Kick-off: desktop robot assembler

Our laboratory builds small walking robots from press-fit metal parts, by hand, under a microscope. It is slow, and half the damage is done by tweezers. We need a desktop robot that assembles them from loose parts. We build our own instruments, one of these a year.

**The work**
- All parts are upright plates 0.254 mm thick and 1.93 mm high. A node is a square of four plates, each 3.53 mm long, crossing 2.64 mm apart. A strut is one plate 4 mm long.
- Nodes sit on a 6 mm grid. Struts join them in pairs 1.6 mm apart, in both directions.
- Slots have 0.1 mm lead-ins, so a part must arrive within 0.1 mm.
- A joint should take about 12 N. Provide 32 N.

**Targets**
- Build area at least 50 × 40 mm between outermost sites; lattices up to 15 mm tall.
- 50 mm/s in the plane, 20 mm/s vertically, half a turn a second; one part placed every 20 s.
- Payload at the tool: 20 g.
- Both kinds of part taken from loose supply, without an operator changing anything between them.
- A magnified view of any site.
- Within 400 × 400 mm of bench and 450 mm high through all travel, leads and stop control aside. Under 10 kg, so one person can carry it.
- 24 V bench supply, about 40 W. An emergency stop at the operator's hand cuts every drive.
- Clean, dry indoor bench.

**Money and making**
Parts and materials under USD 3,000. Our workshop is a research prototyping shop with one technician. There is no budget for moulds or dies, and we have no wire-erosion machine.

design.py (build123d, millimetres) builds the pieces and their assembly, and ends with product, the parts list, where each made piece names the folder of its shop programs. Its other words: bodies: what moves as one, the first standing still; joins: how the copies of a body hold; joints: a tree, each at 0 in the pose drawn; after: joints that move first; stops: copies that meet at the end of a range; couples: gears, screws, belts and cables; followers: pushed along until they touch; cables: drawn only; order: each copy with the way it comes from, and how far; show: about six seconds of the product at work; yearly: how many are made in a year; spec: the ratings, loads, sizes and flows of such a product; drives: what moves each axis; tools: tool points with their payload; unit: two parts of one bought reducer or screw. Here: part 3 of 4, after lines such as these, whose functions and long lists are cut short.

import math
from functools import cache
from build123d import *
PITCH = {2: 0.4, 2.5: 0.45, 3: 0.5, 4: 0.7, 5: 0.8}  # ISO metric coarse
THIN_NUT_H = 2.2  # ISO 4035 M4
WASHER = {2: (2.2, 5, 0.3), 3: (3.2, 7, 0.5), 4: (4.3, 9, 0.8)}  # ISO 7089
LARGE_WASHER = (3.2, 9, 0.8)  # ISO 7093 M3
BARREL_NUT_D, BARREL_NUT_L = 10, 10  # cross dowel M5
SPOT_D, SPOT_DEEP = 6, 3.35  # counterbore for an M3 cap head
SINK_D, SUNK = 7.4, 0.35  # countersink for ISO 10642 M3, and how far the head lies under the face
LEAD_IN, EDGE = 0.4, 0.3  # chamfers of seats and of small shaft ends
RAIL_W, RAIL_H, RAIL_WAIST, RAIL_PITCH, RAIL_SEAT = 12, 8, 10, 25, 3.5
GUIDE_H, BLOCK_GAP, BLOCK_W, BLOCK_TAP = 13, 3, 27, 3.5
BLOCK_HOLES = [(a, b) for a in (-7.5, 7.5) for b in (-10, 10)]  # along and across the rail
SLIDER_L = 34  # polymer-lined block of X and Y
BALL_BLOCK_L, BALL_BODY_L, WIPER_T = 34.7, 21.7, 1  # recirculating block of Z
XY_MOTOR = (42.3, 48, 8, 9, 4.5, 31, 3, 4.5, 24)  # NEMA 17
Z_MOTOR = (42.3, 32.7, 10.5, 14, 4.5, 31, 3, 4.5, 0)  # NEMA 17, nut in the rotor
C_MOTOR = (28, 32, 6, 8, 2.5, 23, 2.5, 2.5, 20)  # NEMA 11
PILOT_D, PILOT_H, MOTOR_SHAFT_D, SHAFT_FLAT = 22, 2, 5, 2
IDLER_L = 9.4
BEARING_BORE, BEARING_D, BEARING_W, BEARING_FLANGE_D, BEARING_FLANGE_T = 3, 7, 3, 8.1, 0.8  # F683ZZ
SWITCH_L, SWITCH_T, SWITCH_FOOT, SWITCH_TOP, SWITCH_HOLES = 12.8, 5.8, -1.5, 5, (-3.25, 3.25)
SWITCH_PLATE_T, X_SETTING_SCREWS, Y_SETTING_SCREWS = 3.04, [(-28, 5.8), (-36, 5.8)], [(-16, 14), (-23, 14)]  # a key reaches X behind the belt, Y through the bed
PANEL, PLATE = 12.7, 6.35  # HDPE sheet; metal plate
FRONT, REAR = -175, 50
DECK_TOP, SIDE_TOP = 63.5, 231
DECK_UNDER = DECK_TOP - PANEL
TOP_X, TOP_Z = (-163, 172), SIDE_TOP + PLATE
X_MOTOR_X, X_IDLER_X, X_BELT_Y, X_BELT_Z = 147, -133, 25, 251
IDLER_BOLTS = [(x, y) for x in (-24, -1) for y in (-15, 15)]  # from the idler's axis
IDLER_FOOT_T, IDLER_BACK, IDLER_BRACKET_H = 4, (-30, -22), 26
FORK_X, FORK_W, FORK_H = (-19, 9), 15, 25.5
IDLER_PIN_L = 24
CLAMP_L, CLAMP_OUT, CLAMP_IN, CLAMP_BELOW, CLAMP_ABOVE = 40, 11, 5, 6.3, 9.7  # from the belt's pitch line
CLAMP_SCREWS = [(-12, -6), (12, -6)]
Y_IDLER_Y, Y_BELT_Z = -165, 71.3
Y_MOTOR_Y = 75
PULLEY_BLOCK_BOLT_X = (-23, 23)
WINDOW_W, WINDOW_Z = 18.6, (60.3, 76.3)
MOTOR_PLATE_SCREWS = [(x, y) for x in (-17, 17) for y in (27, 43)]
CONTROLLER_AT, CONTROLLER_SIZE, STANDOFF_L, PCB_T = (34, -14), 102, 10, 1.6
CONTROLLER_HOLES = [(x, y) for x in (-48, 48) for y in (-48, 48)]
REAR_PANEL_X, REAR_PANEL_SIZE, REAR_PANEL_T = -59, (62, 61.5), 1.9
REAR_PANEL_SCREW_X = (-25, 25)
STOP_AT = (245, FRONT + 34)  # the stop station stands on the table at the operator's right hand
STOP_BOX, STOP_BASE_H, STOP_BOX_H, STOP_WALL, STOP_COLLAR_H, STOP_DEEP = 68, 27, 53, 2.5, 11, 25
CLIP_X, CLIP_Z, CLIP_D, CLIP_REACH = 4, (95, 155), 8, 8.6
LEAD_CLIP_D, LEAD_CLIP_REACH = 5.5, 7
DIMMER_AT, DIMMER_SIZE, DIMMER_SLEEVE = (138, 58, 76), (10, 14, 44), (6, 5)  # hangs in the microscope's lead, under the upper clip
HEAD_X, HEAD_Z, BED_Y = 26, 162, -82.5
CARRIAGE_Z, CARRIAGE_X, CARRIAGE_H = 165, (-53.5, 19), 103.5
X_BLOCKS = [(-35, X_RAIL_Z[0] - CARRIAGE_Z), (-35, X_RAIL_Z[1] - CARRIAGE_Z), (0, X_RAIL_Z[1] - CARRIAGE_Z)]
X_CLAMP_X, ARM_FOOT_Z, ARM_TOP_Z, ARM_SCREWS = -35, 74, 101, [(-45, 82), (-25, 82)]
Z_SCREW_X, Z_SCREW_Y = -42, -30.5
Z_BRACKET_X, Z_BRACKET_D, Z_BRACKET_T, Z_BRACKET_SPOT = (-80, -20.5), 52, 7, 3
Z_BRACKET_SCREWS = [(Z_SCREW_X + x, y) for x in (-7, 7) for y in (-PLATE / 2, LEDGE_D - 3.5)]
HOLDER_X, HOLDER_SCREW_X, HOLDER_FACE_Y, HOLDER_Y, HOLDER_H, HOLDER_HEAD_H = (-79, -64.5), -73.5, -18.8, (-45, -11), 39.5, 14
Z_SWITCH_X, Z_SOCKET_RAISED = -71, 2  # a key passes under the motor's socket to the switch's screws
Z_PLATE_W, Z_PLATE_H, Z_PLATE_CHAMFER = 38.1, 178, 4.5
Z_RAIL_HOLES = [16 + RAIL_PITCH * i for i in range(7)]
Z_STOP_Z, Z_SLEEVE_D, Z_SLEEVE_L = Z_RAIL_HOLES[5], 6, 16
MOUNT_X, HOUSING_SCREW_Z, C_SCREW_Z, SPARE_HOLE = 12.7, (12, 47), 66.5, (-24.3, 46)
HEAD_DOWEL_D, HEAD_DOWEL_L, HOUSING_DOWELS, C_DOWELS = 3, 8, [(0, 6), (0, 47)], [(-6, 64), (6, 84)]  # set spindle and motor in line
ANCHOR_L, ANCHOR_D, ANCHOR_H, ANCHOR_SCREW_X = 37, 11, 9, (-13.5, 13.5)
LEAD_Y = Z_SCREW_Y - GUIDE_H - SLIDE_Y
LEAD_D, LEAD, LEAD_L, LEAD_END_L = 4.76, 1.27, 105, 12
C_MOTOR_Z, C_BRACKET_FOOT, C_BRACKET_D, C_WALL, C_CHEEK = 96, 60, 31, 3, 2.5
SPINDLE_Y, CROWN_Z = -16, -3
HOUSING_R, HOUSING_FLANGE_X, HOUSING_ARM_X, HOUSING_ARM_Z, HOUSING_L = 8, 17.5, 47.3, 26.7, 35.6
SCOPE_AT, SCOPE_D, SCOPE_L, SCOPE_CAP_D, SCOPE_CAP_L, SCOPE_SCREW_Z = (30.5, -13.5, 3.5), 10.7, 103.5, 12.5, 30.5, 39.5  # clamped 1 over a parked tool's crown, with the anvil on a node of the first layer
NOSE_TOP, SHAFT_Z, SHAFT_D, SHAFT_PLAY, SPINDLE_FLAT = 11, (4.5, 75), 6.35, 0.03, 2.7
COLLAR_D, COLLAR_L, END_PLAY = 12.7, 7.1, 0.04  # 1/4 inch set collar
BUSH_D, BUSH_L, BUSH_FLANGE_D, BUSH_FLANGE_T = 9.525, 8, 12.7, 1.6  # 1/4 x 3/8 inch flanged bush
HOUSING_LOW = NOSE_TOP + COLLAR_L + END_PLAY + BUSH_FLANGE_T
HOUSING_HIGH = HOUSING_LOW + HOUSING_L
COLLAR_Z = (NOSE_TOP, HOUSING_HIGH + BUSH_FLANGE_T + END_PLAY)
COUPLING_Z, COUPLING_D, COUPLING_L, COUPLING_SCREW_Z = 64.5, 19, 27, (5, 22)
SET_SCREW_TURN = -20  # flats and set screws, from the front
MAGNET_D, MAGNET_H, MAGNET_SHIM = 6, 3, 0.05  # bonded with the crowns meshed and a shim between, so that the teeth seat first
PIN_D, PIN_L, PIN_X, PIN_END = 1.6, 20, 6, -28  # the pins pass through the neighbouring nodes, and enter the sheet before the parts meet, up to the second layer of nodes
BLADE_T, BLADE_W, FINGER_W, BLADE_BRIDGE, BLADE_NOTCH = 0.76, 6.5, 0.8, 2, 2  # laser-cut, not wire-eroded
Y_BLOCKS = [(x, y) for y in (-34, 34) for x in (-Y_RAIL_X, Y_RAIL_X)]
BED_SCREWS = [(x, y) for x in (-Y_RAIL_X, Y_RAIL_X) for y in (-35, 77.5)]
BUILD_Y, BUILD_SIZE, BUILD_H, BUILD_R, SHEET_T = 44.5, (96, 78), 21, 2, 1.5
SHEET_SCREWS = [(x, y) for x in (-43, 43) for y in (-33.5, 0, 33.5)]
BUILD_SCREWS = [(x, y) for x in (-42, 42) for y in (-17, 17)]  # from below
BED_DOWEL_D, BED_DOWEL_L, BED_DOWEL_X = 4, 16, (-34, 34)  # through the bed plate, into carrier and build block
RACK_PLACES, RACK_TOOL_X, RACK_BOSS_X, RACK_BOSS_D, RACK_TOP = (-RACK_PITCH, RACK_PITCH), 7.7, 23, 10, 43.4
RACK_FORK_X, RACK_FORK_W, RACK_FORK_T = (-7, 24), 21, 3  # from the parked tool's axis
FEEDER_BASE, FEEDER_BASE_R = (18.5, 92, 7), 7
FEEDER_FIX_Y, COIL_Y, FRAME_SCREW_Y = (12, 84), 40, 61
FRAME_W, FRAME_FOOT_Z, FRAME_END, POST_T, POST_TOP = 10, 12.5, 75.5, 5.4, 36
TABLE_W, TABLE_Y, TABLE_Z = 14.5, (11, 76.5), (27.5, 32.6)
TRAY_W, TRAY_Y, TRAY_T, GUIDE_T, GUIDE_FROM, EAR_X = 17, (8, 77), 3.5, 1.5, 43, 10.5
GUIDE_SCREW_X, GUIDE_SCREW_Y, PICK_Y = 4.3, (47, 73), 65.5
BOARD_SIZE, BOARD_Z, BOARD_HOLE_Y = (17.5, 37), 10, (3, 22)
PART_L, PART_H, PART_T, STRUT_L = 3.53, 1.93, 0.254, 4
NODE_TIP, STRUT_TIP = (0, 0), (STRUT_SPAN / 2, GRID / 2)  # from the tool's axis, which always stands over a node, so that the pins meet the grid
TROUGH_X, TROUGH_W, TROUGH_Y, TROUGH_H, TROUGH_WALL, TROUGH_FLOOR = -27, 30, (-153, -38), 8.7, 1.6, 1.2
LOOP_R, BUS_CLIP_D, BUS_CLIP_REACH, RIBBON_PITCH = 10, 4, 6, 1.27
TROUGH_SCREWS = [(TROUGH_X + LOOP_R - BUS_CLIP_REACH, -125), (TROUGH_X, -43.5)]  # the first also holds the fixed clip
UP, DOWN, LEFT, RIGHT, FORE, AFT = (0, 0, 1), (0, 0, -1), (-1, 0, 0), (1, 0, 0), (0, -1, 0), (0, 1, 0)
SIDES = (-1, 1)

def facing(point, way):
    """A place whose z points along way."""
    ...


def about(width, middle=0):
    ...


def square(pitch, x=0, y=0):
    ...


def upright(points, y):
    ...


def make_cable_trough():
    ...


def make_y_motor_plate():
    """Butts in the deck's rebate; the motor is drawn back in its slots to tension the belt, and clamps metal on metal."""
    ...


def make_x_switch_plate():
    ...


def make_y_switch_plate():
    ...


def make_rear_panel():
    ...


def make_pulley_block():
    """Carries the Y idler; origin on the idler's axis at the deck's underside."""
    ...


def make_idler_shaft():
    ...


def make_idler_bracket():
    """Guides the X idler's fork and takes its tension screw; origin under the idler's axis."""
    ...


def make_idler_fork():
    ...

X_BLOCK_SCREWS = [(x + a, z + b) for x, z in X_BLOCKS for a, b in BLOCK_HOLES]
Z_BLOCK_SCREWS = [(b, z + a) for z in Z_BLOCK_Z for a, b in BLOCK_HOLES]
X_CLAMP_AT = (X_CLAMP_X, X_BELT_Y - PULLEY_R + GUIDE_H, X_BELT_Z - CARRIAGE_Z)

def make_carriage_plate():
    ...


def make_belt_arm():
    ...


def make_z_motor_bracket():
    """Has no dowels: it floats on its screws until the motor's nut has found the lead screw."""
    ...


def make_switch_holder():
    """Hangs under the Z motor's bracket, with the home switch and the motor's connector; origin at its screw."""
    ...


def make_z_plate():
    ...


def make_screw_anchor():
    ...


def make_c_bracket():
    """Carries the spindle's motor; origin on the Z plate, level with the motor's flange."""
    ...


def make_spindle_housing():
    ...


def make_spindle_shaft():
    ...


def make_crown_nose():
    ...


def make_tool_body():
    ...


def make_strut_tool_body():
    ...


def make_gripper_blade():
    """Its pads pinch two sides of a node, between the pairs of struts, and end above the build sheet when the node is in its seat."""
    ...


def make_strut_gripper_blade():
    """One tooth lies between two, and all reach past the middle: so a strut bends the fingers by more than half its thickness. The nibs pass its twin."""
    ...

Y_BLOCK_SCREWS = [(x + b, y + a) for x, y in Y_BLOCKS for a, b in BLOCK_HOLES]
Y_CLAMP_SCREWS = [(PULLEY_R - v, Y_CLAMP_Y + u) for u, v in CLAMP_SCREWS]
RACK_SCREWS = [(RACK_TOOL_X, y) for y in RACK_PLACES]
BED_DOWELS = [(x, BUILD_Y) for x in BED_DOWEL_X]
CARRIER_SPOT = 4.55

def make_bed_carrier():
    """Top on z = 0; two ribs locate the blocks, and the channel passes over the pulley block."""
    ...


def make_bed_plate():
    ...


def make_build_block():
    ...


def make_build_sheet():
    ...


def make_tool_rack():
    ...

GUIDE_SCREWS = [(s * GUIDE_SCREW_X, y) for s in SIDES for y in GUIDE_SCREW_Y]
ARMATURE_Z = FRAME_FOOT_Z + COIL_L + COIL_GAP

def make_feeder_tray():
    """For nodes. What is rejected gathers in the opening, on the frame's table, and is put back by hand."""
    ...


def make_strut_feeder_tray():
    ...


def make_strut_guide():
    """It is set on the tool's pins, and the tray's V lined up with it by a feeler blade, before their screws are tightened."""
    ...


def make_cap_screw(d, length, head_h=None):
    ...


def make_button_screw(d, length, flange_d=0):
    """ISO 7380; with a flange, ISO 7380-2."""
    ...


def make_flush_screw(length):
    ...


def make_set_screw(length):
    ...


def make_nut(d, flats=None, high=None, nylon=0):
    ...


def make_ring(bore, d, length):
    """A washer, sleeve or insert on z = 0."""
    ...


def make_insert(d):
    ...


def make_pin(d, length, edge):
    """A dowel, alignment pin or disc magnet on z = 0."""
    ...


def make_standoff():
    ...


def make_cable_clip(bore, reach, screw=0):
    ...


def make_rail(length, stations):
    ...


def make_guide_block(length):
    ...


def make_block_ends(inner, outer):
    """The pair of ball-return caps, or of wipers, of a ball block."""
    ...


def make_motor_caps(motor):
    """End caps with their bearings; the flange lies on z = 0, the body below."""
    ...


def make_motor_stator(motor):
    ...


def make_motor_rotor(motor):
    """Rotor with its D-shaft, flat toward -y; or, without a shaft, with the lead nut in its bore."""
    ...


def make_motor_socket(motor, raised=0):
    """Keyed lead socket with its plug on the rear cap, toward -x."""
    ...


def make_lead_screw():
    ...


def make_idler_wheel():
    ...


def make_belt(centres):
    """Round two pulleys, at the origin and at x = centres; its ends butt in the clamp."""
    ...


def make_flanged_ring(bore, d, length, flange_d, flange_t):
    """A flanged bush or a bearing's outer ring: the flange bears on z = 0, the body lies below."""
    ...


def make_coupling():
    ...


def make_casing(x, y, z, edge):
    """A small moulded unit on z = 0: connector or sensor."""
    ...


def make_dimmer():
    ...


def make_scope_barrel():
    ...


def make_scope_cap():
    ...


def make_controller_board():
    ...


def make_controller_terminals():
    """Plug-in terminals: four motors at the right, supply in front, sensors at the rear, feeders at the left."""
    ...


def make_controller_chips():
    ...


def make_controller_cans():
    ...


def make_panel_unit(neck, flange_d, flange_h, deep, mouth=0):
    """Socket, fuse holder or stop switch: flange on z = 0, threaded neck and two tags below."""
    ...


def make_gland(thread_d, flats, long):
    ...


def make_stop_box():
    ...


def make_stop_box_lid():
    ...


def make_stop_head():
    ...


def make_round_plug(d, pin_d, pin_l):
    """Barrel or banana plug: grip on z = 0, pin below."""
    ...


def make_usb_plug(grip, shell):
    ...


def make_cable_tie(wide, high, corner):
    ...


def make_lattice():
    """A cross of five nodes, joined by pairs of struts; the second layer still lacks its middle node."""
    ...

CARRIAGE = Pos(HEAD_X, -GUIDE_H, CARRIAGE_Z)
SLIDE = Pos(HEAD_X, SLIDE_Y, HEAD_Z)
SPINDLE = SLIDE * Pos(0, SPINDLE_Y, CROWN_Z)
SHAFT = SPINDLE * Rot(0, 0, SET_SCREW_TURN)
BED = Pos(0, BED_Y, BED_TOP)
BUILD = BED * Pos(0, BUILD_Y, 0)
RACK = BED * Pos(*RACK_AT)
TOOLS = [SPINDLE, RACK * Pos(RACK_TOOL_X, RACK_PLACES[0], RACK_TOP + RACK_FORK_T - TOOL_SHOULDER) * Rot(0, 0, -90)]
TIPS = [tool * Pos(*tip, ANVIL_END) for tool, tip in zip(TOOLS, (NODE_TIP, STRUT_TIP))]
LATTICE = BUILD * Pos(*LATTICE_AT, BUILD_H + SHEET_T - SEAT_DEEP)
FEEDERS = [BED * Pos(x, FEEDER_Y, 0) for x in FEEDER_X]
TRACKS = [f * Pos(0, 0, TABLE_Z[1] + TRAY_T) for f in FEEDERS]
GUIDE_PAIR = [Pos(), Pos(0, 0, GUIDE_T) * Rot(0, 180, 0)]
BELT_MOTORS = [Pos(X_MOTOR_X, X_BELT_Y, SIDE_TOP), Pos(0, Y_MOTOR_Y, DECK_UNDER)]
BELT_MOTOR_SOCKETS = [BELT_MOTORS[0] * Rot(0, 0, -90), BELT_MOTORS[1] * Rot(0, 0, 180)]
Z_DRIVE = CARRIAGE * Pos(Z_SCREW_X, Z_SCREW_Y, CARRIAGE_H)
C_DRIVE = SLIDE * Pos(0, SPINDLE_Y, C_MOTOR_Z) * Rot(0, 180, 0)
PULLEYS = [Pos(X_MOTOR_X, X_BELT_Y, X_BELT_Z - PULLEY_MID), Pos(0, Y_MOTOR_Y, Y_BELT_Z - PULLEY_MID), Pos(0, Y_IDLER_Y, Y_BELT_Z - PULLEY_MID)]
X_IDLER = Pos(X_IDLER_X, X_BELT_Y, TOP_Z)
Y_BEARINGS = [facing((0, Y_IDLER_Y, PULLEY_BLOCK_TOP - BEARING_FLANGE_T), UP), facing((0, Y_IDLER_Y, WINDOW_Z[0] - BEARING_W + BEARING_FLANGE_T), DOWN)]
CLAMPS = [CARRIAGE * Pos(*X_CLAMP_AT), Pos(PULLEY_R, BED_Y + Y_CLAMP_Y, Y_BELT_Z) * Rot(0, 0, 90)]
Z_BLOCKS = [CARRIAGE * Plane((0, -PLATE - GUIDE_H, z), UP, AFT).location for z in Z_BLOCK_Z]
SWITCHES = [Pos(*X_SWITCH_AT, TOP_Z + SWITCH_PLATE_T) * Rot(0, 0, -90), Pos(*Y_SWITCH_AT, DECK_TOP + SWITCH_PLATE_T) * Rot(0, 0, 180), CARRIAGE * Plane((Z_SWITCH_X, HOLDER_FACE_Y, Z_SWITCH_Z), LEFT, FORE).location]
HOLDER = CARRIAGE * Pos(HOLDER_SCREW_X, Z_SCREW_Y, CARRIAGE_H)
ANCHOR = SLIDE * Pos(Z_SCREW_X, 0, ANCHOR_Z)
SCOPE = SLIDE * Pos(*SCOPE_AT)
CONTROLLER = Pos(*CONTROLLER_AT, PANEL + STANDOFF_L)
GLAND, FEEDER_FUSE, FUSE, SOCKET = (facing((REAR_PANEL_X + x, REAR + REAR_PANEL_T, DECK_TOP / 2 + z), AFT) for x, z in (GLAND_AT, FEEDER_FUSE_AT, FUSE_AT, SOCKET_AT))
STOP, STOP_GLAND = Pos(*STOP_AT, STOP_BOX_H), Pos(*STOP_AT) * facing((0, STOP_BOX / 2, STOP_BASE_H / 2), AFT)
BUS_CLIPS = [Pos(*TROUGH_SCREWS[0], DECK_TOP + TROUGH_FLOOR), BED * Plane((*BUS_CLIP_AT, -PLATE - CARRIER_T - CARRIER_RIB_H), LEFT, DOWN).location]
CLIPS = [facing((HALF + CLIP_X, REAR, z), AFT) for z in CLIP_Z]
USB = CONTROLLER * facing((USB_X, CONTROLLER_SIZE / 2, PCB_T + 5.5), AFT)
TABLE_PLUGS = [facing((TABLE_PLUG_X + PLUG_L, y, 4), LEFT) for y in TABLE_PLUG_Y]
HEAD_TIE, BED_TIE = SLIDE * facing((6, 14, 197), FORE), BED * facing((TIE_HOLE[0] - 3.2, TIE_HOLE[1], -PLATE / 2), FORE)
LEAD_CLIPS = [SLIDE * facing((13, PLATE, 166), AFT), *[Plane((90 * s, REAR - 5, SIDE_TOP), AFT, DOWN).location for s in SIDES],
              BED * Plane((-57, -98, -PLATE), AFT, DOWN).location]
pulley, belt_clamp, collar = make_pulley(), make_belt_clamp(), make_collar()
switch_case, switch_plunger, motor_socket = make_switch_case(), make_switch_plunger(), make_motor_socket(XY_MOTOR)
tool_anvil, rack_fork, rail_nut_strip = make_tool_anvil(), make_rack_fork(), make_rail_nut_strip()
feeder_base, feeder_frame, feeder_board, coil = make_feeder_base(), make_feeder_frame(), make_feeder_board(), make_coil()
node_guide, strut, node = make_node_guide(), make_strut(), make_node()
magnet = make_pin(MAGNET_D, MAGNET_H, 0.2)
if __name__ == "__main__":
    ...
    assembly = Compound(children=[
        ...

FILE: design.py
        *[place * make_motor_stator(XY_MOTOR) for place in BELT_MOTORS],  # Belt motor stator
        *[place * make_motor_rotor(XY_MOTOR) for place in BELT_MOTORS],  # Belt motor rotor
        *[place * motor_socket for place in BELT_MOTOR_SOCKETS],  # Belt motor socket
        *[place * Pos(x, y, PLATE) * make_cap_screw(3, 10) for place in BELT_MOTORS for x, y in square(XY_MOTOR[5])],  # Belt motor screw
        *[place * pulley for place in PULLEYS],  # Pulley
        *[place * facing((0, -SHAFT_FLAT - 4, 3), FORE) * make_set_screw(4) for place in PULLEYS],  # Pulley set screw
        Pos(X_IDLER_X, X_BELT_Y, X_BELT_Z) * make_belt(X_MOTOR_X - X_IDLER_X),  # X belt-1
        Pos(0, Y_IDLER_Y, Y_BELT_Z) * Rot(0, 0, 90) * make_belt(Y_MOTOR_Y - Y_IDLER_Y),  # Y belt-1
        *[place * belt_clamp for place in CLAMPS],  # Belt clamp
        *[place * Pos(x, y, CLAMP_ABOVE) * make_insert(3) for place in CLAMPS for x, y in CLAMP_SCREWS],  # Clamp insert
        X_IDLER * make_idler_bracket(),  # Idler bracket-1
        *[X_IDLER * Pos(x, y, IDLER_FOOT_T) * make_cap_screw(3, 20) for x, y in IDLER_BOLTS[:2]],  # Idler long bolt
        *[X_IDLER * Pos(x, y, IDLER_FOOT_T) * make_cap_screw(3, 14) for x, y in IDLER_BOLTS[2:]],  # Idler short bolt
        *[X_IDLER * facing((x, y, -PLATE), DOWN) * make_nut(3) for x, y in IDLER_BOLTS],  # Idler nut
        X_IDLER * make_idler_fork(),  # Idler fork-1
        X_IDLER * facing((FORK_X[0], 0, X_BELT_Z - TOP_Z), LEFT) * make_insert(4),  # Tension insert-1
        X_IDLER * facing((IDLER_BACK[0] + SPOT_DEEP, 0, X_BELT_Z - TOP_Z), LEFT) * make_cap_screw(4, 14),  # Tension screw-1
        X_IDLER * Pos(0, 0, FORK_H - IDLER_PIN_L - 0.5) * make_pin(BEARING_BORE, IDLER_PIN_L, 0.3),  # Idler pin-1
        Pos(X_IDLER_X, X_BELT_Y, X_BELT_Z) * make_idler_wheel(),  # Idler wheel-1
        Pos(X_IDLER_X, X_BELT_Y, X_BELT_Z - IDLER_L / 2) * make_ring(BEARING_BORE, 4.2, IDLER_L),  # Idler inner rings-1
        Pos(0, Y_MOTOR_Y, DECK_UNDER) * make_y_motor_plate(),  # Y motor plate-1
        *[Pos(x, y, DECK_TOP) * make_ring(*LARGE_WASHER) for x, y in MOTOR_PLATE_SCREWS],  # Motor plate washer
        *[Pos(x, y, DECK_TOP + LARGE_WASHER[2]) * make_cap_screw(3, 20) for x, y in MOTOR_PLATE_SCREWS],  # Motor plate bolt
        *[facing((x, y, DECK_UNDER), DOWN) * make_nut(3, nylon=1.6) for x, y in MOTOR_PLATE_SCREWS],  # Motor plate nut
        Pos(0, Y_IDLER_Y, DECK_UNDER) * make_pulley_block(),  # Pulley block-1
        *[Pos(x, Y_IDLER_Y, DECK_TOP) * make_cap_screw(3, 30) for x in PULLEY_BLOCK_BOLT_X],  # Pulley block bolt
        *[facing((x, Y_IDLER_Y, DECK_UNDER - PANEL), DOWN) * make_nut(3) for x in PULLEY_BLOCK_BOLT_X],  # Pulley block nut
        Pos(0, Y_IDLER_Y, WINDOW_Z[0]) * make_idler_shaft(),  # Idler shaft-1
        *[place * make_flanged_ring(4.4, BEARING_D, BEARING_W - BEARING_FLANGE_T, BEARING_FLANGE_D, BEARING_FLANGE_T) for place in Y_BEARINGS],  # Bearing outer ring
        *[place * Pos(0, 0, BEARING_FLANGE_T - BEARING_W) * make_ring(BEARING_BORE, 4.3, BEARING_W) for place in Y_BEARINGS],  # Bearing inner ring
        *[place * switch_case for place in SWITCHES],  # Home switch
        *[place * switch_plunger for place in SWITCHES],  # Home switch plunger
        *[place * Pos(x, 0, SWITCH_T) * make_cap_screw(2, 8) for place in SWITCHES[:2] for x in SWITCH_HOLES],  # Switch screw
        SWITCHES[0] * Pos(0, 0, -SWITCH_PLATE_T) * make_x_switch_plate(),  # X switch plate-1
        SWITCHES[1] * Pos(0, 0, -SWITCH_PLATE_T) * make_y_switch_plate(),  # Y switch plate-1
        *[SWITCHES[0] * Pos(u, v) * make_cap_screw(3, 8) for u, v in X_SETTING_SCREWS],  # X setting screw
        *[SWITCHES[1] * Pos(u, v) * make_cap_screw(3, 12) for u, v in Y_SETTING_SCREWS],  # Y setting screw

        *[CONTROLLER * Pos(x, y, -STANDOFF_L) * make_standoff() for x, y in CONTROLLER_HOLES],  # Standoff
        *[Pos(*CONTROLLER_AT) * facing((x, y, SUNK), DOWN) * make_flush_screw(16) for x, y in CONTROLLER_HOLES],  # Standoff screw
        CONTROLLER * make_controller_board(),  # Controller board-1
        CONTROLLER * make_controller_terminals(),  # Controller terminals-1
        CONTROLLER * make_controller_chips(),  # Controller chips-1
        CONTROLLER * make_controller_cans(),  # Controller cans-1
        *[CONTROLLER * Pos(x, y, PCB_T) * make_cap_screw(3, 6) for x, y in CONTROLLER_HOLES],  # Controller screw
        facing((REAR_PANEL_X, REAR + REAR_PANEL_T, DECK_TOP / 2), FORE) * make_rear_panel(),  # Rear panel-1
        *[facing((REAR_PANEL_X + x, REAR + REAR_PANEL_T, z), AFT) * make_cap_screw(3, 12) for x in REAR_PANEL_SCREW_X for z in about(DECK_UNDER, DECK_TOP / 2)],  # Panel screw
        Pos(*STOP_AT) * make_stop_box(),  # Stop box-1
        Pos(*STOP_AT) * make_stop_box_lid(),  # Stop box lid-1
        STOP * make_panel_unit(22, 29.5, STOP_COLLAR_H, STOP_DEEP),  # Stop switch-1
        STOP * make_stop_head(),  # Stop button-1
        STOP_GLAND * make_gland(20, 24, 25),  # Stop gland-1
        GLAND * make_gland(12, 15, 22),  # Panel gland-1
        GLAND * facing((0, 0, -REAR_PANEL_T), DOWN) * make_nut(12, 17, 4),  # Panel gland nut-1
        FEEDER_FUSE * make_panel_unit(12, 14.5, 10, 24),  # Feeder fuse holder-1
        FEEDER_FUSE * facing((0, 0, -REAR_PANEL_T), DOWN) * make_nut(12, 14, 3),  # Feeder fuse nut-1
        FUSE * make_panel_unit(12, 14.5, 10, 24),  # Fuse holder-1
        FUSE * facing((0, 0, -REAR_PANEL_T), DOWN) * make_nut(12, 14, 3),  # Fuse holder nut-1
        SOCKET * make_panel_unit(12, 13.8, 2, 14, 5.5),  # Supply socket-1
        SOCKET * facing((0, 0, -REAR_PANEL_T), DOWN) * make_nut(12, 14, 3),  # Supply socket nut-1
        SOCKET * Pos(0, 0, 2) * make_round_plug(10, 5.54, 9.5),  # Supply plug-1
        USB * make_usb_plug((12, 11), (8.04, 7.34, 8.5)),  # Controller plug-1
        *[place * make_usb_plug((15, 8), (12, 4.5, 12)) for place in TABLE_PLUGS[:2]],  # Host plug
        TABLE_PLUGS[2] * make_round_plug(8, 4, 15),  # Red supply plug-1
        TABLE_PLUGS[3] * make_round_plug(8, 4, 15),  # Black supply plug-1
        Pos(*DIMMER_AT) * make_dimmer(),  # Microscope dimmer-1
        *[place * make_cable_clip(LEAD_CLIP_D, LEAD_CLIP_REACH) for place in LEAD_CLIPS],  # Lead clip
        *[place * make_cable_clip(CLIP_D, CLIP_REACH, 4) for place in CLIPS],  # Cable clip
        *[place * Pos(0, 0, 2) * make_cap_screw(4, 12) for place in CLIPS],  # Clip screw
        Pos(0, 0, DECK_TOP) * make_cable_trough(),  # Cable trough-1
        Pos(*TROUGH_SCREWS[1], DECK_TOP + TROUGH_FLOOR) * make_cap_screw(3, 12),  # Trough screw-1
        *[place * make_cable_clip(BUS_CLIP_D, BUS_CLIP_REACH, 3) for place in BUS_CLIPS],  # Bus clip
        *[place * Pos(0, 0, 2) * make_cap_screw(3, 12) for place in BUS_CLIPS],  # Bus clip screw
        HEAD_TIE * make_cable_tie(8.4, 8.4, 4),  # Head cable tie-1
        BED_TIE * make_cable_tie(4.2, PLATE, 0.1),  # Bed cable tie-1

        *[CARRIAGE * facing((x, GUIDE_H, z), FORE) * make_guide_block(SLIDER_L) for x, z in X_BLOCKS],  # X block
        CARRIAGE * make_carriage_plate(),  # Carriage plate-1
        *[CARRIAGE * facing(p, FORE) * make_cap_screw(3, 6) for p in upright(X_BLOCK_SCREWS, SPOT_DEEP - PLATE)],  # X block screw
        CARRIAGE * Pos(X_CLAMP_X, 0, ARM_FOOT_Z) * make_belt_arm(),  # Belt arm-1
        *[CARRIAGE * facing(p, FORE) * make_insert(3) for p in upright(ARM_SCREWS, 0)],  # Arm insert
        *[CARRIAGE * facing(p, FORE) * make_cap_screw(3, 8) for p in upright(ARM_SCREWS, SPOT_DEEP - PLATE)],  # Arm screw
        *[CLAMPS[0] * Pos(x, y, ARM_TOP_Z - X_CLAMP_AT[2]) * make_cap_screw(3, 10) for x, y in CLAMP_SCREWS],  # X clamp screw
        *[place * make_guide_block(BALL_BODY_L) for place in Z_BLOCKS],  # Z block
        *[place * make_block_ends(BALL_BODY_L, BALL_BLOCK_L - 2 * WIPER_T) for place in Z_BLOCKS],  # Z block caps
        *[place * make_block_ends(BALL_BLOCK_L - 2 * WIPER_T, BALL_BLOCK_L) for place in Z_BLOCKS],  # Z block wipers
        *[CARRIAGE * facing(p, AFT) * make_cap_screw(3, 6) for p in upright(Z_BLOCK_SCREWS, -SPOT_DEEP)],  # Z block screw
        CARRIAGE * Pos(0, 0, CARRIAGE_H) * make_z_motor_bracket(),  # Z motor bracket-1
        *[CARRIAGE * Pos(x, y, CARRIAGE_H + Z_BRACKET_T) * make_button_screw(3, 12) for x, y in Z_BRACKET_SCREWS],  # Z bracket screw
        Z_DRIVE * make_motor_caps(Z_MOTOR),  # Z motor caps-1
        Z_DRIVE * make_motor_stator(Z_MOTOR),  # Z motor stator-1
        Z_DRIVE * make_motor_rotor(Z_MOTOR),  # Z motor rotor-1

        Z_DRIVE * make_motor_socket(Z_MOTOR, Z_SOCKET_RAISED),  # Z motor socket-1
        *[Z_DRIVE * Pos(x, y, Z_BRACKET_T - Z_BRACKET_SPOT) * make_cap_screw(3, 8) for x, y in square(Z_MOTOR[5])],  # Z motor screw
        HOLDER * make_switch_holder(),  # Switch holder-1
        HOLDER * make_insert(4),  # Holder insert-1
        HOLDER * Pos(0, 0, Z_BRACKET_T) * make_cap_screw(4, 12),  # Holder screw-1
        *[SWITCHES[2] * Pos(x, 0, SWITCH_T) * make_cap_screw(2, 16) for x in SWITCH_HOLES],  # Z switch screw
        *[SWITCHES[2] * facing((x, 0, HOLDER_FACE_Y - HOLDER_Y[1]), DOWN) * make_ring(*WASHER[2]) for x in SWITCH_HOLES],  # Z switch washer
        *[SWITCHES[2] * facing((x, 0, HOLDER_FACE_Y - HOLDER_Y[1] - WASHER[2][2]), DOWN) * make_nut(2) for x in SWITCH_HOLES],  # Z switch nut
        HOLDER * facing((0, HOLDER_Y[0] - Z_SCREW_Y, -6.8), FORE) * make_casing(13, 13, 7, 0.6),  # Z connector-1

        SLIDE * make_z_plate(),  # Z plate-1
        SLIDE * Plane((0, PLATE, Z_PLATE_H / 2), UP, AFT).location * make_rail(Z_PLATE_H, [z - Z_PLATE_H / 2 for z in Z_RAIL_HOLES]),  # Z rail-1
        *[SLIDE * facing((0, PLATE + RAIL_SEAT, z), AFT) * make_cap_screw(3, 8) for z in Z_RAIL_HOLES if z != Z_STOP_Z],  # Z rail screw
        SLIDE * facing((0, PLATE + RAIL_SEAT, Z_STOP_Z), AFT) * make_ring(3.2, Z_SLEEVE_D, Z_SLEEVE_L),  # Z stop sleeve-1
        SLIDE * facing((0, PLATE + RAIL_SEAT + Z_SLEEVE_L, Z_STOP_Z), AFT) * make_cap_screw(3, 25),  # Z stop screw-1
        *[SLIDE * facing((x, -C_WALL, z), AFT) * make_pin(HEAD_DOWEL_D, HEAD_DOWEL_L, EDGE) for x, z in HOUSING_DOWELS + C_DOWELS],  # Head dowel
        ANCHOR * make_screw_anchor(),  # Screw anchor-1
        *[ANCHOR * facing((x, -ANCHOR_D, 0), FORE) * make_cap_screw(3, 16) for x in ANCHOR_SCREW_X],  # Anchor screw
        ANCHOR * facing((0, LEAD_Y - 2 - 5, 0), FORE) * make_cap_screw(3, 5),  # Anchor lock screw-1
        ANCHOR * Pos(0, LEAD_Y, -ANCHOR_H / 2) * make_lead_screw(),  # Lead screw-1
        ANCHOR * Pos(0, LEAD_Y, ANCHOR_H / 2) * make_nut(4, high=THIN_NUT_H),  # Lead screw nut-1
        SLIDE * Pos(0, 0, C_MOTOR_Z) * make_c_bracket(),  # C bracket-1
        *[SLIDE * facing((s * MOUNT_X, -C_WALL, C_SCREW_Z), FORE) * make_cap_screw(4, 8) for s in SIDES],  # C bracket screw
        C_DRIVE * make_motor_caps(C_MOTOR),  # C motor caps-1
        C_DRIVE * make_motor_stator(C_MOTOR),  # C motor stator-1
        C_DRIVE * Rot(0, 0, -SET_SCREW_TURN) * make_motor_rotor(C_MOTOR),  # C motor rotor-1
        C_DRIVE * make_motor_socket(C_MOTOR),  # C motor socket-1
        *[C_DRIVE * Pos(x, y, C_WALL) * make_cap_screw(2.5, 5) for x, y in square(C_MOTOR[5])],  # C motor screw
        SPINDLE * facing((0, -SPINDLE_Y - C_WALL, COUPLING_Z + COUPLING_SCREW_Z[0]), FORE) * make_casing(4, 3, 2, 0.2),  # Index sensor-1
        SLIDE * make_spindle_housing(),  # Spindle housing-1
        *[SLIDE * facing((MOUNT_X, SPINDLE_Y - HOUSING_R, z), FORE) * make_cap_screw(4, 30) for z in HOUSING_SCREW_Z],  # Housing screw
        *[SPINDLE * facing((0, 0, z), way) * make_flanged_ring(SHAFT_D + 0.01, BUSH_D + 0.04, BUSH_L, BUSH_FLANGE_D, BUSH_FLANGE_T) for z, way in ((HOUSING_LOW, DOWN), (HOUSING_HIGH, UP))],  # Bush
        SCOPE * make_scope_barrel(),  # Microscope barrel-1
        SCOPE * Pos(0, 0, SCOPE_L) * make_scope_cap(),  # Microscope cap-1
        SLIDE * facing((HOUSING_ARM_X, SCOPE_AT[1], SCOPE_SCREW_Z), RIGHT) * make_insert(5),  # Microscope insert-1
        SLIDE * facing((SCOPE_AT[0] + SCOPE_D / 2 + 14, SCOPE_AT[1], SCOPE_SCREW_Z), RIGHT) * make_cap_screw(5, 14),  # Microscope screw-1

        SHAFT * make_spindle_shaft(),  # Spindle shaft-1
        *[SHAFT * Pos(0, 0, z) * collar for z in COLLAR_Z],  # Collar
        *[SHAFT * facing((0, -SPINDLE_FLAT - 3, z + COLLAR_L / 2), FORE) * make_set_screw(3) for z in COLLAR_Z],  # Collar set screw
        SHAFT * Pos(0, 0, COUPLING_Z) * make_coupling(),  # Coupling-1
        *[SHAFT * facing((0, -flat - 6, COUPLING_Z + z), FORE) * make_set_screw(6) for flat, z in zip((SPINDLE_FLAT, SHAFT_FLAT), COUPLING_SCREW_Z)],  # Coupling set screw
        SPINDLE * make_crown_nose(),  # Crown nose-1
        SPINDLE * Pos(0, 0, MAGNET_SHIM / 2) * magnet,  # Nose magnet-1
        TOOLS[0] * make_tool_body(),  # Tool body-1
        TOOLS[1] * make_strut_tool_body(),  # Strut tool body-1
        *[place * Pos(0, 0, -MAGNET_H - MAGNET_SHIM / 2) * magnet for place in TOOLS],  # Tool magnet
        *[place * tool_anvil for place in TIPS],  # Tool anvil
        TIPS[0] * facing((0, BLADE_T / 2, 0), FORE) * make_gripper_blade(),  # Gripper blade-1
        TIPS[1] * facing((0, BLADE_T / 2, 0), FORE) * make_strut_gripper_blade(),  # Strut gripper blade-1
        *[place * Pos(s * PIN_X, 0, PIN_END) * make_pin(PIN_D, PIN_L, EDGE) for place in TOOLS for s in SIDES],  # Alignment pin

        *[Pos(x, BED_Y + y, DECK_TOP) * Rot(0, 0, 90) * make_guide_block(SLIDER_L) for x, y in Y_BLOCKS],  # Y block
        BED * Pos(0, 0, -PLATE) * make_bed_carrier(),  # Bed carrier-1
        *[BED * Pos(x, y, -PLATE - CARRIER_SPOT) * make_cap_screw(3, 8) for x, y in Y_BLOCK_SCREWS],  # Y block screw
        *[BED * Pos(x, y, -PLATE - SPOT_DEEP) * make_cap_screw(3, 6) for x, y in Y_CLAMP_SCREWS],  # Y clamp screw
        BED * make_bed_plate(),  # Bed plate-1
        *[BED * Pos(x, y, 0) * make_cap_screw(3, 14) for x, y in BED_SCREWS],  # Bed screw
        *[BED * Pos(x, y, -(PLATE + BED_DOWEL_L) / 2) * make_pin(BED_DOWEL_D, BED_DOWEL_L, LEAD_IN) for x, y in BED_DOWELS],  # Bed dowel
        BUILD * make_build_block(),  # Build block-1
        *[BUILD * facing((x, y, SUNK - PLATE), DOWN) * make_flush_screw(16) for x, y in BUILD_SCREWS],  # Build block screw
        BUILD * Pos(0, 0, BUILD_H) * make_build_sheet(),  # Build sheet-1
        *[BUILD * Pos(x, y, BUILD_H + SHEET_T) * make_ring(*WASHER[4]) for x, y in SHEET_SCREWS],  # Sheet washer
        *[BUILD * Pos(x, y, BUILD_H + SHEET_T + WASHER[4][2]) * make_cap_screw(4, 12) for x, y in SHEET_SCREWS],  # Sheet screw
        RACK * make_tool_rack(),  # Tool rack-1
        *[RACK * facing((x, y, 0), DOWN) * make_insert(3) for x, y in RACK_SCREWS],  # Rack insert
        *[RACK * facing((x, y, SUNK - PLATE), DOWN) * make_flush_screw(10) for x, y in RACK_SCREWS],  # Rack screw
        *[RACK * Pos(RACK_TOOL_X, y, RACK_TOP) * rack_fork for y in RACK_PLACES],  # Rack fork
        *[RACK * Pos(RACK_BOSS_X, y, RACK_TOP) * make_insert(4) for y in RACK_PLACES],  # Fork insert
        *[RACK * Pos(RACK_BOSS_X, y, RACK_TOP + RACK_FORK_T) * make_cap_screw(4, 8, 2.8) for y in RACK_PLACES],  # Fork screw
        *[f * feeder_base for f in FEEDERS],  # Feeder base
        *[f * facing((0, FEEDER_FIX_Y[0], SUNK - PLATE), DOWN) * make_flush_screw(12) for f in FEEDERS],  # Feeder flush screw
        *[f * Pos(0, FEEDER_FIX_Y[1], FEEDER_BASE[2]) * make_ring(*WASHER[3]) for f in FEEDERS],  # Feeder washer
        *[f * Pos(0, FEEDER_FIX_Y[1], FEEDER_BASE[2] + WASHER[3][2]) * make_cap_screw(3, 12) for f in FEEDERS],  # Feeder screw
        *[f * feeder_frame for f in FEEDERS],  # Feeder frame
        *[f * facing((0, FRAME_SCREW_Y, FEEDER_BASE[2]), DOWN) * make_insert(3) for f in FEEDERS],  # Frame insert
        *[f * facing((0, FRAME_SCREW_Y, SPOT_DEEP), DOWN) * make_cap_screw(3, 8) for f in FEEDERS],  # Frame screw
        *[f * Pos(0, COIL_Y, FRAME_FOOT_Z) * coil for f in FEEDERS],  # Feeder coil
        *[f * facing((0, COIL_Y, SPOT_DEEP), DOWN) * make_cap_screw(3, 12) for f in FEEDERS],  # Coil screw
        *[f * Pos(0, COIL_Y, ARMATURE_Z) * magnet for f in FEEDERS],  # Feeder magnet
        TRACKS[0] * make_strut_feeder_tray(),  # Strut feeder tray-1
        TRACKS[1] * make_feeder_tray(),  # Feeder tray-1
        TRACKS[0] * make_strut_guide(),  # Strut guide-1
        *[TRACKS[1] * half * node_guide for half in GUIDE_PAIR],  # Node guide
        *[f * Pos(x, y, TABLE_Z[1]) * make_insert(2) for f in FEEDERS for x, y in GUIDE_SCREWS],  # Guide insert
        *[t * Pos(x, y, GUIDE_T) * make_cap_screw(2, 8) for t in TRACKS for x, y in GUIDE_SCREWS],  # Guide screw
        *[f * facing((0, PCB_T, BOARD_Z), FORE) * feeder_board for f in FEEDERS],  # Feeder board
        *[f * facing((0, PCB_T, BOARD_Z + z), FORE) * make_insert(2) for f in FEEDERS for z in BOARD_HOLE_Y],  # Board insert
        *[f * facing((0, 0, BOARD_Z + z), FORE) * make_cap_screw(2, 5) for f in FEEDERS for z in BOARD_HOLE_Y],  # Board screw
        *[TRACKS[0] * Pos(0, PICK_Y + STRUT_TIP[1] - (STRUT_L + 0.1) * i, 0) * Rot(0, 0, 90) * strut for i in range(4)],  # Strut
        TIPS[0] * Pos(0, 0, -PART_H) * node,  # Node-1
        *[TRACKS[1] * Pos(0, PICK_Y - (PART_L + 0.1) * i, 0) * node for i in (1, 2, 3)],  # Node
        LATTICE * make_lattice(),  # Lattice-1
    ])


# ---------------------------------------------------------------- product
def n(name, first, last=None):
    """Copies 1 to first, or first to last."""
    return [f"{name}-{i}" for i in (range(first, last + 1) if last else range(1, first + 1))]


def each(i, *names):
    return [f"{name}-{i}" for name in names]


def made(material, finish, *names, **more):
    return {name: {"folder": name.lower().replace(" ", "_"), "material": material, "finish": finish, **more} for name in names}


def stock(size, finish, *names, **more):
    return {name: {"bought": size, "finish": finish, **more} for name in names}


def unit(bought, parts):
    return {name: {"bought": bought, "material": material, "finish": finish, "grams": grams, **({"threads": list(threads)} if threads else {})} for name, (material, finish, grams, *threads) in parts.items()}


def thread(male, d, start, end, pitch=None):
    return {"male": male, "d": d, "pitch": pitch or PITCH[d], "from": start, "to": end}


def flange_threads(motor):
    return [thread(False, motor[6], (x, y, 0), (x, y, -motor[7])) for x, y in square(motor[5])]


def fuse_holder(fuse, holder, nut):
    return unit(f"panel fuse holder M12 with fuse 5 x 20, {fuse}", {
        holder: ("pbt", "black plastic", 5, thread(True, 12, (0, 0, 0), (0, 0, -10), 1)), nut: ("pbt", "black plastic", 0.5, thread(False, 12, (0, 0, 0), (0, 0, 3), 1))})


def put(copies, way=None, travel=40):
    copies = [copies] if isinstance(copies, str) else copies
    return {"put": copies, "from": way, "travel": travel} if way else {"put": copies}


def group(name, way, travel, *steps):
    """Built on the bench, then put in as one."""
    return [{"group": name, "steps": list(steps)}, put("@" + name, way, travel)]


def point(place, x=0, y=0, z=0):
    return list((place * Pos(x, y, z)).position)


def via(body, *points, place=Pos()):
    """Points of a cable's way, fast to one body."""
    return [(body, Vector(point(place, *p))) for p in points]


def beside(way, *offset):
    return [(body, p + Vector(offset)) for body, p in way]


def cable(d, colour, *ways):
    """At each point the cable follows the arc through that point and its two neighbours."""
    bodies, points = zip(*[station for way in ways for station in way])
    legs = [(b - a) / (b - a).length ** 2 for a, b in zip(points, points[1:])]
    headings = [(a + b).normalized() for a, b in zip(legs[:1] + legs, legs + legs[-1:])]
    return {"d": d, "finish": f"{colour} plastic", "through": [[body, list(p), list(h)] for body, p, h in zip(bodies, points, headings)]}


BLACK, BRIGHT, PRINTED, WHITE = "blackened steel", "stainless steel", "#2b2b2e plastic", "#eeeeea plastic"
BLOCK_THREADS = [thread(False, 3, (a, b, GUIDE_H), (a, b, GUIDE_H - BLOCK_TAP)) for a, b in BLOCK_HOLES]
PLAIN_GUIDE = "profile rail and carriage miniature 12, anodised aluminium, polymer-lined, 225 long"

pieces = {
    **made("HDPE", WHITE, "Floor", "Deck", "Side left", "Side right", "Bridge web"),
    **made("mild steel S235", "zinc steel", "Base bar", "Upright bar", "Bridge strip"),
    **made("aluminium 6061-T6", "aluminium", "Top plate", "Y motor plate", "Carriage plate", "Z plate", "Screw anchor", "Bed plate", "X switch plate", "Y switch plate"),
    **made("aluminium 5052-H32", "aluminium", "Rail nut strip"),
    **made("aluminium 5052-H32", "black paint", "Rear panel"),
    **made("phenolic laminate", "#c4ad94 plastic", "Z motor bracket"),
    **made("PETG", WHITE, "Pulley block", "Cable trough"),
    **made("PETG", PRINTED, "Idler bracket", "Idler fork", "Belt arm", "Spindle housing", "Tool rack"),
    **made("ABS", PRINTED, "Switch holder", "C bracket"),
    **made("PA12", PRINTED, "Belt clamp", "Feeder frame"),
    **made("resin", PRINTED, "Crown nose", "Tool body", "Strut tool body"),
    **made("resin", WHITE, "Feeder tray", "Strut feeder tray", "Strut guide"),
    **made("stainless steel 303", BRIGHT, "Idler shaft", "Spindle shaft"),
    **made("stainless steel 420", BRIGHT, "Tool anvil"),
    **made("phosphor bronze", "bronze", "Gripper blade", "Strut gripper blade", flexible=True),
    **made("acetal (POM)", "#22232a plastic", "Bed carrier"),
    **made("acetal (POM)", "#ece8dc plastic", "Build block", "Feeder base"),
    **made("acetal (POM)", WHITE, "Rack fork", "Node guide"),
    **made("acrylic", "#e6e4da plastic", "Build sheet"),
    **made("FR4", "#d9965f plastic", "Feeder board"),

    **unit(PLAIN_GUIDE, {"X rail": ("aluminium", "#9a8672 paint", 50), "X block": ("aluminium", "#8a8078 paint", 17, *BLOCK_THREADS),
                         "Y rail": ("aluminium", "#8f8c8a paint", 50), "Y block": ("aluminium", "#8a8078 paint", 17, *BLOCK_THREADS)}),
    **unit("profile rail and carriage miniature 12, standard, 178 long, 2.84 kN", {
        "Z rail": ("bearing steel", "ground steel", 116), "Z block": ("bearing steel", "ground steel", 31, *BLOCK_THREADS),
        "Z block caps": ("acetal", "#1f9a62 plastic", 2.6), "Z block wipers": ("polyester", "#c0281e plastic", 0.4)}),
    **unit("NEMA stepper motor 17, 42 x 48, 0.9 deg, D shaft 5, 0.44 N m, 1.7 A", {
        "Belt motor caps": ("die-cast aluminium", "aluminium", 62, *flange_threads(XY_MOTOR)), "Belt motor stator": ("laminated steel", "black paint", 205),
        "Belt motor rotor": ("steel", "ground steel", 100), "Belt motor socket": ("pa6", WHITE, 1)}),
    **unit("non-captive lead screw stepper motor NEMA 17 x 33, screw 4.76 x 1.27, 1.5 A, 140 N", {
        "Z motor caps": ("die-cast aluminium", "aluminium", 85, *flange_threads(Z_MOTOR)), "Z motor stator": ("laminated steel", "black paint", 90),
        "Z motor rotor": ("steel", "brass", 55), "Z motor socket": ("pa6", WHITE, 1),
        "Lead screw": ("stainless steel 303", "#8c8070 paint", 13, thread(True, 4, (0, 0, 0), (0, 0, LEAD_END_L)))}),
    **unit("NEMA stepper motor 11, 28 x 32, D shaft 5, 0.06 N m, 0.67 A", {
        "C motor caps": ("die-cast aluminium", "#26282c paint", 24, *flange_threads(C_MOTOR)), "C motor stator": ("laminated steel", "black paint", 56),
        "C motor rotor": ("steel", "ground steel", 30), "C motor socket": ("pa6", WHITE, 0.5)}),
    **unit("timing pulley GT2, 16 teeth, 6 mm belt, bore 5", {"Pulley": ("aluminium 6061", "aluminium", 3.3, thread(False, 3, (0, -2.5, 3), (0, -6.5, 3)))}),
    **unit("idler pulley GT2, 16 teeth, with two ball bearings, bore 3", {"Idler wheel": ("aluminium 6061", "aluminium", 2.2), "Idler inner rings": ("bearing steel", "ground steel", 0.5)}),
    **stock("timing belt round-tooth 2 mm, 6 wide, open, 592 long", "black rubber", "X belt", material="rubber", grams=4.4, flexible=True),
    **stock("timing belt round-tooth 2 mm, 6 wide, open, 512 long", "black rubber", "Y belt", material="rubber", grams=3.8, flexible=True),
    **unit("flanged ball bearing F683ZZ 3 x 7 x 3", {"Bearing outer ring": ("bearing steel", "ground steel", 0.4), "Bearing inner ring": ("bearing steel", "ground steel", 0.15)}),
    **unit("flanged sintered bush 6.35 x 9.53 x 9.6, flange 12.7 x 1.6", {"Bush": ("sintered bronze", "bronze", 3.2)}),
    **unit("set collar 6.35 x 12.7 x 7.1", {"Collar": ("steel", BLACK, 5, thread(False, 3, (0, -SHAFT_D / 2, COLLAR_L / 2), (0, -COLLAR_D / 2, COLLAR_L / 2)))}),
    **unit("beam coupling 19 x 27, bores 5 and 6.35", {"Coupling": ("aluminium 7075", "aluminium", 17, *[thread(False, 3, (0, -SHAFT_D / 2, z), (0, -COUPLING_D / 2, z)) for z in COUPLING_SCREW_Z])}),
    **unit("USB pen microscope 10.7 x 134, 5 V 0.5 W", {"Microscope barrel": ("aluminium", "#23262e paint", 22), "Microscope cap": ("aluminium", "aluminium", 8)}),
    **unit("pin-plunger limit switch D2F, 1 A 30 V, solder tags", {"Home switch": ("pbt", "black plastic", 0.5), "Home switch plunger": ("pbt", "red plastic", 0.01)}),
    **unit("reflective optical sensor 4 x 3 x 2, 3.3 V, with lead", {"Index sensor": ("epoxy", "black plastic", 0.1)}),
    **unit("keyed wire-to-wire connector, 6 poles, 3 A", {"Z connector": ("pa6", "#dfe9dc plastic", 1.5)}),
    **unit("electromagnet 10 x 10, 24 V 1 W, M3", {"Feeder coil": ("steel", "nickel", 5, thread(False, 3, (0, 0, 0), (0, 0, 4)))}),
    **unit("four-axis stepper controller 102 x 102, 24 V, 2.5 A a phase, 1/16 microsteps, USB (TinyG v9)", {
        "Controller board": ("FR4", "#1d5a35 plastic", 38), "Controller terminals": ("pa6", "#7fa65a plastic", 20),
        "Controller chips": ("epoxy", "black plastic", 4), "Controller cans": ("aluminium", "aluminium", 8)}),
    **unit("emergency stop station 68 x 68, 40 mm head, 1 NC, 24 V 10 A, with M20 gland", {
        "Stop box": ("abs", "grey plastic", 60), "Stop box lid": ("abs", "yellow plastic", 40), "Stop switch": ("pa6", "black plastic", 14),
        "Stop button": ("pa6", "red plastic", 14), "Stop gland": ("pa6", "black plastic", 10)}),
    **unit("cable gland M12 x 1.5 with lock nut, for 3 to 6.5 mm", {
        "Panel gland": ("pa6", "black plastic", 3.5, thread(True, 12, (0, 0, 0), (0, 0, -8), 1.5)), "Panel gland nut": ("pa6", "black plastic", 0.7, thread(False, 12, (0, 0, 0), (0, 0, 4), 1.5))}),
    **fuse_holder("T 2 A", "Fuse holder", "Fuse holder nut"),
    **fuse_holder("F 200 mA", "Feeder fuse holder", "Feeder fuse nut"),
    **unit("threaded power jack M12, pin 2.5, 24 V 5 A, solder tags", {
        "Supply socket": ("pa6", "black plastic", 2.6, thread(True, 12, (0, 0, 0), (0, 0, -14), 1)), "Supply socket nut": ("brass", "nickel", 1.5, thread(False, 12, (0, 0, 0), (0, 0, 3), 1))}),
    **unit("barrel plug 5.5 x 2.5, 24 V 5 A", {"Supply plug": ("pvc", "black plastic", 4)}),
    **unit("banana plug 4 mm, red", {"Red supply plug": ("pvc", "red plastic", 3)}),
    **unit("banana plug 4 mm, black", {"Black supply plug": ("pvc", "black plastic", 3)}),
    **unit("moulded USB-B plug", {"Controller plug": ("pvc", "black plastic", 5)}),
    **unit("moulded USB-A plug", {"Host plug": ("pvc", "grey plastic", 5)}),
    **unit("inline dimmer of the microscope's lamp, 5 V", {"Microscope dimmer": ("abs", "#d5d6da plastic", 7)}),
    **unit("self-adhesive clip for a 5.5 mm bundle", {"Lead clip": ("pa6", "black plastic", 0.4)}),
    **unit("pin 3 x 24, one end knurled", {"Idler pin": ("steel", "steel", 1.3)}),
    **unit("nylon P-clip for an 8 mm bundle", {"Cable clip": ("pa6", "black plastic", 0.7)}),
    **unit("nylon P-clip for a 4 mm bundle, M3", {"Bus clip": ("pa6", "black plastic", 0.3)}),
    **unit("cable tie 2.5 x 100, cut", {"Head cable tie": ("pa6", "black plastic", 0.12)}),
    **unit("cable tie 2.5 x 60, cut", {"Bed cable tie": ("pa6", "black plastic", 0.09)}),
    **unit("hexagon standoff M3 x 10, tapped through, 5.5 across flats, brass", {
        "Standoff": ("brass", "nickel", 1.8, thread(False, 3, (0, 0, 0), (0, 0, STANDOFF_L)))}),
    **unit("spacer sleeve 4.3 x 7 x 8", {"X stop sleeve": ("steel", BLACK, 1.5)}),
    **unit("spacer sleeve 3.2 x 6 x 16", {"Z stop sleeve": ("steel", BLACK, 2.5)}),
    **unit("large or penny washer ISO7093 M3, 9 x 0.8, zinc steel", {"Motor plate washer": ("steel", "zinc steel", 0.35)}),
    **unit("cross dowel barrel nut M5, 10 x 10, slotted, steel", {
        "Barrel nut": ("mild steel S235", "zinc steel", 4.9, thread(False, 5, *[(s * BARREL_NUT_D / 2, 0, -BARREL_NUT_L / 2) for s in SIDES]))}),
    **unit("dowel pin 1.6 x 20, chamfered ends", {"Alignment pin": ("stainless steel", BRIGHT, 0.3)}),
    **unit("flanged button head socket screw M5 x 25", {"Bar bolt": ("steel", BLACK, 5.2, thread(True, 5, (0, 0, 0), (0, 0, -25)))}),
    **unit("flanged button head socket screw M5 x 30", {"Side screw": ("steel", BLACK, 5.9, thread(True, 5, (0, 0, 0), (0, 0, -30)))}),
    **unit("low head socket screw M4 x 8, DIN 7984", {"Fork screw": ("steel", BLACK, 1.4, thread(True, 4, (0, 0, 0), (0, 0, -8)))}),
    **stock("ISO4762 M2x5", BRIGHT, "Board screw"),
    **stock("ISO4762 M2x8", BLACK, "Guide screw", "Switch screw"),
    **stock("ISO4762 M2x16", BLACK, "Z switch screw"),
    **stock("ISO4762 M2.5x5", BRIGHT, "C motor screw"),
    **stock("ISO4762 M3x5", BLACK, "Anchor lock screw"),
    **stock("ISO4762 M3x6", BRIGHT, "X block screw", "Z block screw", "Controller screw", "Y clamp screw"),
    **stock("ISO4762 M3x8", BLACK, "X rail screw", "Z rail screw", "Y block screw", "Z motor screw", "Arm screw", "Frame screw"),
    **stock("ISO4762 M3x8", BRIGHT, "X setting screw"),
    **stock("ISO4762 M3x10", BLACK, "Belt motor screw", "X clamp screw"),
    **stock("ISO4762 M3x12", BLACK, "Panel screw", "Feeder screw", "Coil screw", "Y setting screw", "Trough screw", "Bus clip screw"),
    **stock("ISO4762 M3x14", BLACK, "Idler short bolt", "Bed screw"),
    **stock("ISO4762 M3x16", BLACK, "Top screw", "Anchor screw"),
    **stock("ISO4762 M3x20", BLACK, "Y rail screw", "Idler long bolt", "Motor plate bolt"),
    **stock("ISO4762 M3x25", BLACK, "Z stop screw"),
    **stock("ISO4762 M3x30", BLACK, "Pulley block bolt"),
    **stock("ISO4762 M4x8", BLACK, "C bracket screw"),
    **stock("ISO4762 M4x12", BLACK, "Y stop screw", "Holder screw", "Clip screw"),
    **stock("ISO4762 M4x12", BRIGHT, "Sheet screw"),
    **stock("ISO4762 M4x14", BLACK, "Tension screw"),
    **stock("ISO4762 M4x25", BLACK, "Web bolt", "X stop screw"),
    **stock("ISO4762 M4x30", BRIGHT, "Housing screw"),
    **stock("ISO4762 M5x14", BLACK, "Microscope screw"),
    **stock("ISO7380 M3x12", BLACK, "Strip screw", "Z bracket screw"),
    **stock("ISO10642 M3x10", BRIGHT, "Rack screw"),
    **stock("ISO10642 M3x12", BRIGHT, "Top flush screw", "Feeder flush screw"),
    **stock("ISO10642 M3x16", BRIGHT, "Build block screw", "Standoff screw"),
    **stock("ISO4026 M3x3", BLACK, "Collar set screw"),
    **stock("ISO4026 M3x4", BLACK, "Pulley set screw"),
    **stock("ISO4026 M3x6", BLACK, "Coupling set screw"),
    **stock("ISO4032 M3", "zinc steel", "Idler nut", "Pulley block nut"),
    **stock("ISO10511 M3", "zinc steel", "Motor plate nut"),
    **stock("CLINCH M3", "zinc steel", "Y rail nut"),
    **stock("ISO4032 M4", "zinc steel", "Web nut"),
    **stock("ISO4035 M4", "zinc steel", "Lead screw nut"),
    **stock("ISO4032 M5", "zinc steel", "Cross nut"),
    **stock("ISO7040 M5", BLACK, "Bar nut"),
    **stock("ISO4032 M2", "zinc steel", "Z switch nut"),
    **stock("ISO7089 M2", "zinc steel", "Z switch washer"),
    **stock("ISO7089 M3", BLACK, "Feeder washer"),
    **stock("ISO7089 M4", BRIGHT, "Sheet washer"),
    **stock("ISO2338 3x8", "steel", "Head dowel"),
    **stock("ISO2338 4x16", "steel", "Bed dowel"),
    **stock("ISO2338 5x18", "steel", "Dowel"),
    **stock("INSERT M2x3", "brass", "Guide insert", "Board insert"),
    **stock("INSERT M3x4", "brass", "Clamp insert", "Arm insert", "Rack insert", "Frame insert"),
    **stock("INSERT M4x6", "brass", "Tension insert", "Holder insert", "Fork insert"),
    **stock("INSERT M5x6", "brass", "Microscope insert"),
    **stock("MAGNET 6x3", "nickel", "Nose magnet", "Tool magnet", "Feeder magnet"),
    **stock("workpiece: wire-eroded strut", "copper", "Strut", material="brass", grams=0.015, prop=True),
    **stock("workpiece: node of four wire-eroded plates", "copper", "Node", material="brass", grams=0.05, prop=True),
    **stock("workpiece: lattice of nine nodes and eight struts", "copper", "Lattice", material="brass", grams=0.57, prop=True),
}

TOOL_PARTS = [[f"{body}-1", f"{blade}-1", *each(i, "Tool magnet", "Tool anvil"), *n("Alignment pin", 2 * i - 1, 2 * i)]
              for i, body, blade in ((1, "Tool body", "Gripper blade"), (2, "Strut tool body", "Strut gripper blade"))]
FEEDER_PARTS = ("Feeder base", "Feeder flush screw", "Feeder washer", "Feeder screw", "Feeder frame", "Frame insert", "Frame screw", "Feeder coil", "Coil screw", "Feeder magnet", "Feeder board")
Z_BLOCK_PARTS = ("Z block", "Z block caps", "Z block wipers")
BELT_MOTOR_PARTS = ("Belt motor caps", "Belt motor stator", "Belt motor rotor", "Belt motor socket")

bodies = {
    "frame": [],
    "bed": [*n("Y block", 4), *n("Y block screw", 16), "Belt clamp-2", *n("Clamp insert", 3, 4), *n("Y clamp screw", 2), *n("Bed screw", 4),
            *each(1, "Bed carrier", "Bed plate", "Build block", "Build sheet", "Tool rack", "Lattice", "Bed cable tie"), *n("Build block screw", 4), *n("Sheet washer", 6), *n("Sheet screw", 6),
            *[c for i in (1, 2) for c in each(i, "Rack insert", "Rack screw", "Rack fork", "Fork insert", "Fork screw", "Node guide", "Bed dowel", *FEEDER_PARTS)],
            *each(1, "Feeder tray", "Strut feeder tray", "Strut guide"), *each(2, "Bus clip", "Bus clip screw"), "Lead clip-4",
            *n("Guide insert", 8), *n("Guide screw", 8), *n("Board insert", 4), *n("Board screw", 4), *n("Strut", 4), *n("Node", 2, 4),
            *TOOL_PARTS[1]],
    "carriage": [*n("X block", 3), *n("X block screw", 12), *n("Z block screw", 8), *n("Z motor screw", 4), *n("Z bracket screw", 4), "Home switch-3",
                 *each(1, "Carriage plate", "Belt arm", "Belt clamp", "Z motor bracket", "Z motor caps", "Z motor stator", "Z motor socket", "Switch holder", "Holder insert", "Holder screw", "Z connector"),
                 *[c for i in (1, 2) for c in each(i, "Clamp insert", "Arm insert", "Arm screw", "X clamp screw", "Z switch screw", "Z switch washer", "Z switch nut", *Z_BLOCK_PARTS)]],
    "head": [*each(1, "Z plate", "Z rail", "Z stop sleeve", "Z stop screw", "Screw anchor", "Anchor lock screw", "Lead screw", "Lead screw nut", "C bracket", "C motor caps", "C motor stator",
                   "C motor socket", "Index sensor", "Spindle housing", "Microscope barrel", "Microscope cap", "Microscope insert", "Microscope screw", "Head cable tie", "Lead clip"),
             *n("Z rail screw", 6), *n("Anchor screw", 2), *n("C bracket screw", 2), *n("C motor screw", 4), *n("Housing screw", 2), *n("Bush", 2), *n("Head dowel", 4)],
    "spindle": [*each(1, "Spindle shaft", "C motor rotor", "Coupling", "Crown nose", "Nose magnet"), *n("Collar", 2), *n("Collar set screw", 2), *n("Coupling set screw", 2), *TOOL_PARTS[0], "Node-1"],
    "X rotor": each(1, "Belt motor rotor", "Pulley", "Pulley set screw"),
    "X idler": ["Idler wheel-1"],
    "Y rotor": each(2, "Belt motor rotor", "Pulley", "Pulley set screw"),
    "Y idler": ["Idler shaft-1", "Pulley-3", "Pulley set screw-3", *n("Bearing inner ring", 2)],
    "Z rotor": ["Z motor rotor-1"],
    **{f"{axis} plunger": [f"Home switch plunger-{i}"] for i, axis in enumerate("XYZ", 1)},
}
